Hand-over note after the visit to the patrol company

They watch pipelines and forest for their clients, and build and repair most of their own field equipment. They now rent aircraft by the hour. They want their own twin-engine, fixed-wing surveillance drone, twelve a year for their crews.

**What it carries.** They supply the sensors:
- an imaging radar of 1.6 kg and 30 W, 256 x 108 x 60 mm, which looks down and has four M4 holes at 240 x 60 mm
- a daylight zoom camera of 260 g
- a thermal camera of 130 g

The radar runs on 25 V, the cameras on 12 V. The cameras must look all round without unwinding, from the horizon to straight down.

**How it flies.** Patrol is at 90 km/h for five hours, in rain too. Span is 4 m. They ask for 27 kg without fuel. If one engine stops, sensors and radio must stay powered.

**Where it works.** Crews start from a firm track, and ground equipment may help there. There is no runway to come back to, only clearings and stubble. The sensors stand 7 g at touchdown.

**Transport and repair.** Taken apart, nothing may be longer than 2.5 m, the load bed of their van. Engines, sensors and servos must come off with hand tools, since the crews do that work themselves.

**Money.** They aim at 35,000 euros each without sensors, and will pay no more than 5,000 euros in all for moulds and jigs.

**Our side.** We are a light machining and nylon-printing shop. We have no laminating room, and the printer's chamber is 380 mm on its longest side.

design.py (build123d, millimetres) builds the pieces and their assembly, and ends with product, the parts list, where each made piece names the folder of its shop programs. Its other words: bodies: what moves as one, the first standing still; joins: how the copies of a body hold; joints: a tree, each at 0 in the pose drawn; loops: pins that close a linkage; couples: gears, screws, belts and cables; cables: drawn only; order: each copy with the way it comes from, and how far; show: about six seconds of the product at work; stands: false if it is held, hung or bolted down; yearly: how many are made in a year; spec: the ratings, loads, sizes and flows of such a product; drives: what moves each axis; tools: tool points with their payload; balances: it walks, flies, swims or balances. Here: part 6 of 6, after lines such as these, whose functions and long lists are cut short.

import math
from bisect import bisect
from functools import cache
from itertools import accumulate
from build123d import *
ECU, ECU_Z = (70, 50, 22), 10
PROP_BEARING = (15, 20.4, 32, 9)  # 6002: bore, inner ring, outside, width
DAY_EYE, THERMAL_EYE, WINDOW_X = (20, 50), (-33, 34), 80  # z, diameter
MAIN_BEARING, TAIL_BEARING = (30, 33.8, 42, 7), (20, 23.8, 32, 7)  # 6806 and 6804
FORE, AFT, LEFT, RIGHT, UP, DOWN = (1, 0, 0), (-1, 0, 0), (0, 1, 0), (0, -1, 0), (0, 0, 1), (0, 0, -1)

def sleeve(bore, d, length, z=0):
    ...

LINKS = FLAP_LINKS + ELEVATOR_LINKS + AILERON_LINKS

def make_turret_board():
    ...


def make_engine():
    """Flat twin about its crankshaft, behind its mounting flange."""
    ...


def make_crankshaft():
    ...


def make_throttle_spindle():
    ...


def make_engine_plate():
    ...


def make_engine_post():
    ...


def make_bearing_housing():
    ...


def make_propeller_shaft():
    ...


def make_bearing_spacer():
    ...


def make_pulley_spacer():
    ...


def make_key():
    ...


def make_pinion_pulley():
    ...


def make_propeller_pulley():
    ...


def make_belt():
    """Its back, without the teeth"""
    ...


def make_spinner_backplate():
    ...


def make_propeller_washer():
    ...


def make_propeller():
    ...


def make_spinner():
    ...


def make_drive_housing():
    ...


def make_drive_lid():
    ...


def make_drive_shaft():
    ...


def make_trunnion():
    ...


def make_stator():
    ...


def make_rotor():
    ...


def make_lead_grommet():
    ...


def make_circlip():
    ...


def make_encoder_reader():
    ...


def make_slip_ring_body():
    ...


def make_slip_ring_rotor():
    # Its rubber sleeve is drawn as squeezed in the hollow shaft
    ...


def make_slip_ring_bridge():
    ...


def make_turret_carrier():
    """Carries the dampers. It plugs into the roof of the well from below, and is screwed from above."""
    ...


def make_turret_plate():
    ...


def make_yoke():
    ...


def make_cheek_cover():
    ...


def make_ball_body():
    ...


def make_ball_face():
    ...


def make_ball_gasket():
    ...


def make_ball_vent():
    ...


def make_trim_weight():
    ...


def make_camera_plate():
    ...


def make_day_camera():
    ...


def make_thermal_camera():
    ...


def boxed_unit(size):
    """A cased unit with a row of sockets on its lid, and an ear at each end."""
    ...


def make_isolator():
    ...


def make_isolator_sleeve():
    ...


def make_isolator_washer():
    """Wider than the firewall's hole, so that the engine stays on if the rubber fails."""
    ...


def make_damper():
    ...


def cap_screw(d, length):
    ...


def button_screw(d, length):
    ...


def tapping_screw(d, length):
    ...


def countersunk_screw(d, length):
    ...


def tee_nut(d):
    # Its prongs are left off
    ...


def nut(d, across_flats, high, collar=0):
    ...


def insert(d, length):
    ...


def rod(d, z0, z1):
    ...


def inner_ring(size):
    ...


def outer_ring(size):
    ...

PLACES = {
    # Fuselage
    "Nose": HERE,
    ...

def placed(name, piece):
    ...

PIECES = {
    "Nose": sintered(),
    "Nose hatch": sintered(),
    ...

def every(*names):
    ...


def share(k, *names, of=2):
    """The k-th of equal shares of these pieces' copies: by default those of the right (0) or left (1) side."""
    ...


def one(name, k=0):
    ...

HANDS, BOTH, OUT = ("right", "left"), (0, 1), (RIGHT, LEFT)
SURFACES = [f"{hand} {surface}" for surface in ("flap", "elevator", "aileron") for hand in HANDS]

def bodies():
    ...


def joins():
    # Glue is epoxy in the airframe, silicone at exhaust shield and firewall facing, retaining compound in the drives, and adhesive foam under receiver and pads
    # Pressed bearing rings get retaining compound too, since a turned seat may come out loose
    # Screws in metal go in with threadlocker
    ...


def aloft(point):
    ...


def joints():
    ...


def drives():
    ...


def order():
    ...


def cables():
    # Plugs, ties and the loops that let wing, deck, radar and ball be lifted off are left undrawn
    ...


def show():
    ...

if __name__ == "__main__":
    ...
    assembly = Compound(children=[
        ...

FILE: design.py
        *placed("Engine controller", boxed_unit(ECU)),  # Engine controller
        *placed("Controller screw", cap_screw(3, 10)),  # Controller screw
        *placed("Controller nut", tee_nut(3)),  # Controller nut
        *placed("Isolator", make_isolator()),  # Isolator
        *placed("Isolator washer", make_isolator_washer()),  # Isolator washer
        *placed("Isolator sleeve", make_isolator_sleeve()),  # Isolator sleeve
        *placed("Isolator screw", button_screw(6, 35)),  # Isolator screw
        *placed("Engine post", make_engine_post()),  # Engine post
        *placed("Post screw", cap_screw(6, 20)),  # Post screw
        *placed("Engine plate", make_engine_plate()),  # Engine plate
        *placed("Engine", make_engine()),  # Engine
        *placed("Crankshaft", make_crankshaft()),  # Crankshaft
        *placed("Throttle spindle", make_throttle_spindle()),  # Throttle spindle
        *placed("Engine washer", sleeve(5.3, 10, 1)),  # Engine washer
        *placed("Engine screw", cap_screw(5, 14)),  # Engine screw
        *placed("Pinion pulley", make_pinion_pulley()),  # Pinion pulley
        *placed("Pinion nut", nut(8, 13, 6.8, 2.4)),  # Pinion nut
        *placed("Belt", make_belt()),  # Belt
        *placed("Bearing housing", make_bearing_housing()),  # Bearing housing
        *placed("Housing screw", cap_screw(4, 10)),  # Housing screw
        *placed("Shaft bearing outer", outer_ring(PROP_BEARING)),  # Shaft bearing outer
        *placed("Shaft bearing inner", inner_ring(PROP_BEARING)),  # Shaft bearing inner
        *placed("Bearing spacer", make_bearing_spacer()),  # Bearing spacer
        *placed("Pulley spacer", make_pulley_spacer()),  # Pulley spacer
        *placed("Propeller shaft", make_propeller_shaft()),  # Propeller shaft
        *placed("Shaft key", make_key()),  # Shaft key
        *placed("Shaft nut", nut(14, 21, 7)),  # Shaft nut
        *placed("Shaft jam nut", nut(14, 21, 7)),  # Shaft jam nut
        *placed("Propeller pulley", make_propeller_pulley()),  # Propeller pulley
        *placed("Spinner backplate", make_spinner_backplate()),  # Spinner backplate
        *placed("Propeller", make_propeller()),  # Propeller
        *placed("Propeller washer", make_propeller_washer()),  # Propeller washer
        *placed("Propeller screw", cap_screw(5, 50)),  # Propeller screw
        *placed("Spinner", make_spinner()),  # Spinner
        *placed("Spinner screw", cap_screw(5, 14)),  # Spinner screw
        *placed("Turret carrier", make_turret_carrier()),  # Turret carrier
        *placed("Carrier insert", insert(4, 6)),  # Carrier insert
        *placed("Carrier screw", button_screw(4, 10)),  # Carrier screw
        *placed("Damper", make_damper()),  # Damper
        *placed("Damper nut", nut(4, 7, 3.2, 1.8)),  # Damper nut
        *placed("Turret plate", make_turret_plate()),  # Turret plate
        *placed("Turret board", make_turret_board()),  # Turret board
        *placed("Turret board screw", tapping_screw(2.9, 9.5)),  # Turret board screw
        *placed("Drive housing", make_drive_housing()),  # Drive housing
        *placed("Drive lid", make_drive_lid()),  # Drive lid
        *placed("Drive shaft", make_drive_shaft()),  # Drive shaft
        *placed("Stator", make_stator()),  # Stator
        *placed("Rotor", make_rotor()),  # Rotor
        *placed("Main bearing outer", outer_ring(MAIN_BEARING)),  # Main bearing outer
        *placed("Main bearing inner", inner_ring(MAIN_BEARING)),  # Main bearing inner
        *placed("Lid bearing outer", outer_ring(TAIL_BEARING)),  # Lid bearing outer
        *placed("Lid bearing inner", inner_ring(TAIL_BEARING)),  # Lid bearing inner
        *placed("Circlip", make_circlip()),  # Circlip
        *placed("Encoder ring", sleeve(20.05, 31, 4)),  # Encoder ring
        *placed("Encoder reader", make_encoder_reader()),  # Encoder reader
        *placed("Lead grommet", make_lead_grommet()),  # Lead grommet
        *placed("Reader screw", cap_screw(2, 8)),  # Reader screw
        *placed("Lid screw", cap_screw(3, 8)),  # Lid screw
        *placed("Drive screw", cap_screw(3, 14)),  # Drive screw
        *placed("Drive dowel", rod(3, 0, 10)),  # Drive dowel
        *placed("Slip ring bridge", make_slip_ring_bridge()),  # Slip ring bridge
        *placed("Bridge screw", tapping_screw(2.9, 9.5)),  # Bridge screw
        *placed("Slip ring body", make_slip_ring_body()),  # Slip ring body
        *placed("Slip ring rotor", make_slip_ring_rotor()),  # Slip ring rotor
        *placed("Slip ring screw", tapping_screw(2.9, 9.5)),  # Slip ring screw
        *placed("Yoke", make_yoke()),  # Yoke
        *placed("Yoke screw", cap_screw(3, 12)),  # Yoke screw
        *placed("Yoke insert", insert(3, 6)),  # Yoke insert
        *placed("Trunnion", make_trunnion()),  # Trunnion
        *placed("Trunnion screw", cap_screw(3, 10)),  # Trunnion screw
        *placed("Trunnion bearing outer", outer_ring(TAIL_BEARING)),  # Trunnion bearing outer
        *placed("Trunnion bearing inner", inner_ring(TAIL_BEARING)),  # Trunnion bearing inner
        *placed("Cheek cover", make_cheek_cover()),  # Cheek cover
        *placed("Cover screw", tapping_screw(2.9, 9.5)),  # Cover screw
        *placed("Ball body", make_ball_body()),  # Ball body
        *placed("Flange screw", countersunk_screw(8, 60)),  # Flange screw
        *placed("Flange insert", insert(8, 8)),  # Flange insert
        *placed("Trim weight", make_trim_weight()),  # Trim weight
        *placed("Trim insert", insert(4, 8)),  # Trim insert
        *placed("Trim screw", cap_screw(4, 16)),  # Trim screw
        *placed("Ball gasket", make_ball_gasket()),  # Ball gasket
        *placed("Ball vent", make_ball_vent()),  # Ball vent
        *placed("Ball face", make_ball_face()),  # Ball face
        *placed("Face screw", tapping_screw(2.9, 9.5)),  # Face screw
        *placed("Day window", rod(DAY_EYE[1], 0, 2)),  # Day window
        *placed("Thermal window", rod(THERMAL_EYE[1], 0, 2)),  # Thermal window
        *placed("Camera plate", make_camera_plate()),  # Camera plate
        *placed("Plate screw", tapping_screw(2.9, 9.5)),  # Plate screw
        *placed("Day camera", make_day_camera()),  # Day camera
        *placed("Thermal camera", make_thermal_camera()),  # Thermal camera
        *placed("Camera screw", button_screw(3, 8)),  # Camera screw
    ])

product = {
    "name": "Twin-engine fixed-wing surveillance drone",
    "yearly": 12,
    "pieces": {name: entry if "bought" in entry else {"folder": name.lower().replace(" ", "_")} | entry for name, entry in PIECES.items()},
    "bodies": bodies(),
    "joins": joins(),
    "joints": joints(),
    "loops": [{"between": [f"{surface} rod", surface], "at": aloft(link.eyes[0].position), "axis": RIGHT} for surface, link in zip(SURFACES, LINKS)],
    "couples": [{"follows": f"{hand} crank", "drive": f"{hand} propeller", "between": share(k, "Pinion pulley", "Propeller pulley"), "belt": one("Belt", k)}
                for k, hand in enumerate(HANDS)],
    "drives": drives(),  # the engines are petrol engines, and their throttles set the speed
    "tools": [{"on": one("Day window"), "at": aloft(PLACES["Day window"][0].position), "payload_kg": 0}],
    "balances": True,
    "stands": False,  # it has no undercarriage: a trolley cradles it under its frames for take-off, and it comes down by parachute on two airbags
    # Rails
    #   25 V bus, 16 A: a 100 W generator on each engine, behind a 10 A fuse; two 6S packs float on it, each behind a 20 A fuse and a master MOSFET
    #   6 V, 3 x 8 A, from fused regulator modules on the power board: right wing, left wing and tail; each servo has its own 3 A resettable fuse
    #   25 V, each on its own fuse: either autopilot 1 A, parachute release 2 A, airbags 5 A (3.2 A)
    #   25 V payload, 7.5 A fuse: turret 3 A at peak, radar 1.2 A. 25 V radio, 3 A fuse: radio 0.8 A, belly lamp 0.04 A
    #   12 V 1 A and 3.3 V 0.5 A on the turret board: cameras; controller and encoders
    # Signals
    #   Both autopilots lie on three CAN buses: right wing, right elevator and rudder; left wing and left elevator; turret, radar and radio
    #   Each autopilot has a fire line of its own to parachute and airbags, and a lead from the satellite receiver. The pitot hose goes to the left one
    #   The cameras' video passes the power board to the radio; the radar's pictures go straight to it by Ethernet. Aerials: radio
    # Loads
    #   Engines: wing socket, 6 mm loom (25 V, 6 V, CAN, run line), engine controller; from there to spark plugs, generator, throttle servo, pump and probe
    #   They are started on the ground, with a hand-held starter on the spinner
    #   Flap and aileron servos, 2.6 A each at stall: wing socket, 3 mm leads of 0.5 mm2 (6 V, CAN); the aileron's passes the break connector
    #   Elevator and rudder servos, 2.6 A each at stall: tail socket, 3 mm leads. Aileron and elevator servos end their buses with 120 ohms
    #   Pan motor and encoder: driver and SPI port on the turret board, 2.5 mm leads
    #   Tilt motor, tilt encoder and cameras: turret board, slip ring, yoke; the cameras' lead passes the hollow trunnion
    #   Stop: one pole of the ignition switch opens the run line of both engine controllers, the other takes both packs off the bus
    "cables": cables(),
    "order": order(),
    "show": show(),
    "spec": {"size": [None, 4000, None], "grams": 27000, "volts": 25,
             "hot": dict.fromkeys(every("Engine"), 200)},  # that of the cylinder heads; the crankcase is cooler and the exhaust hotter
}
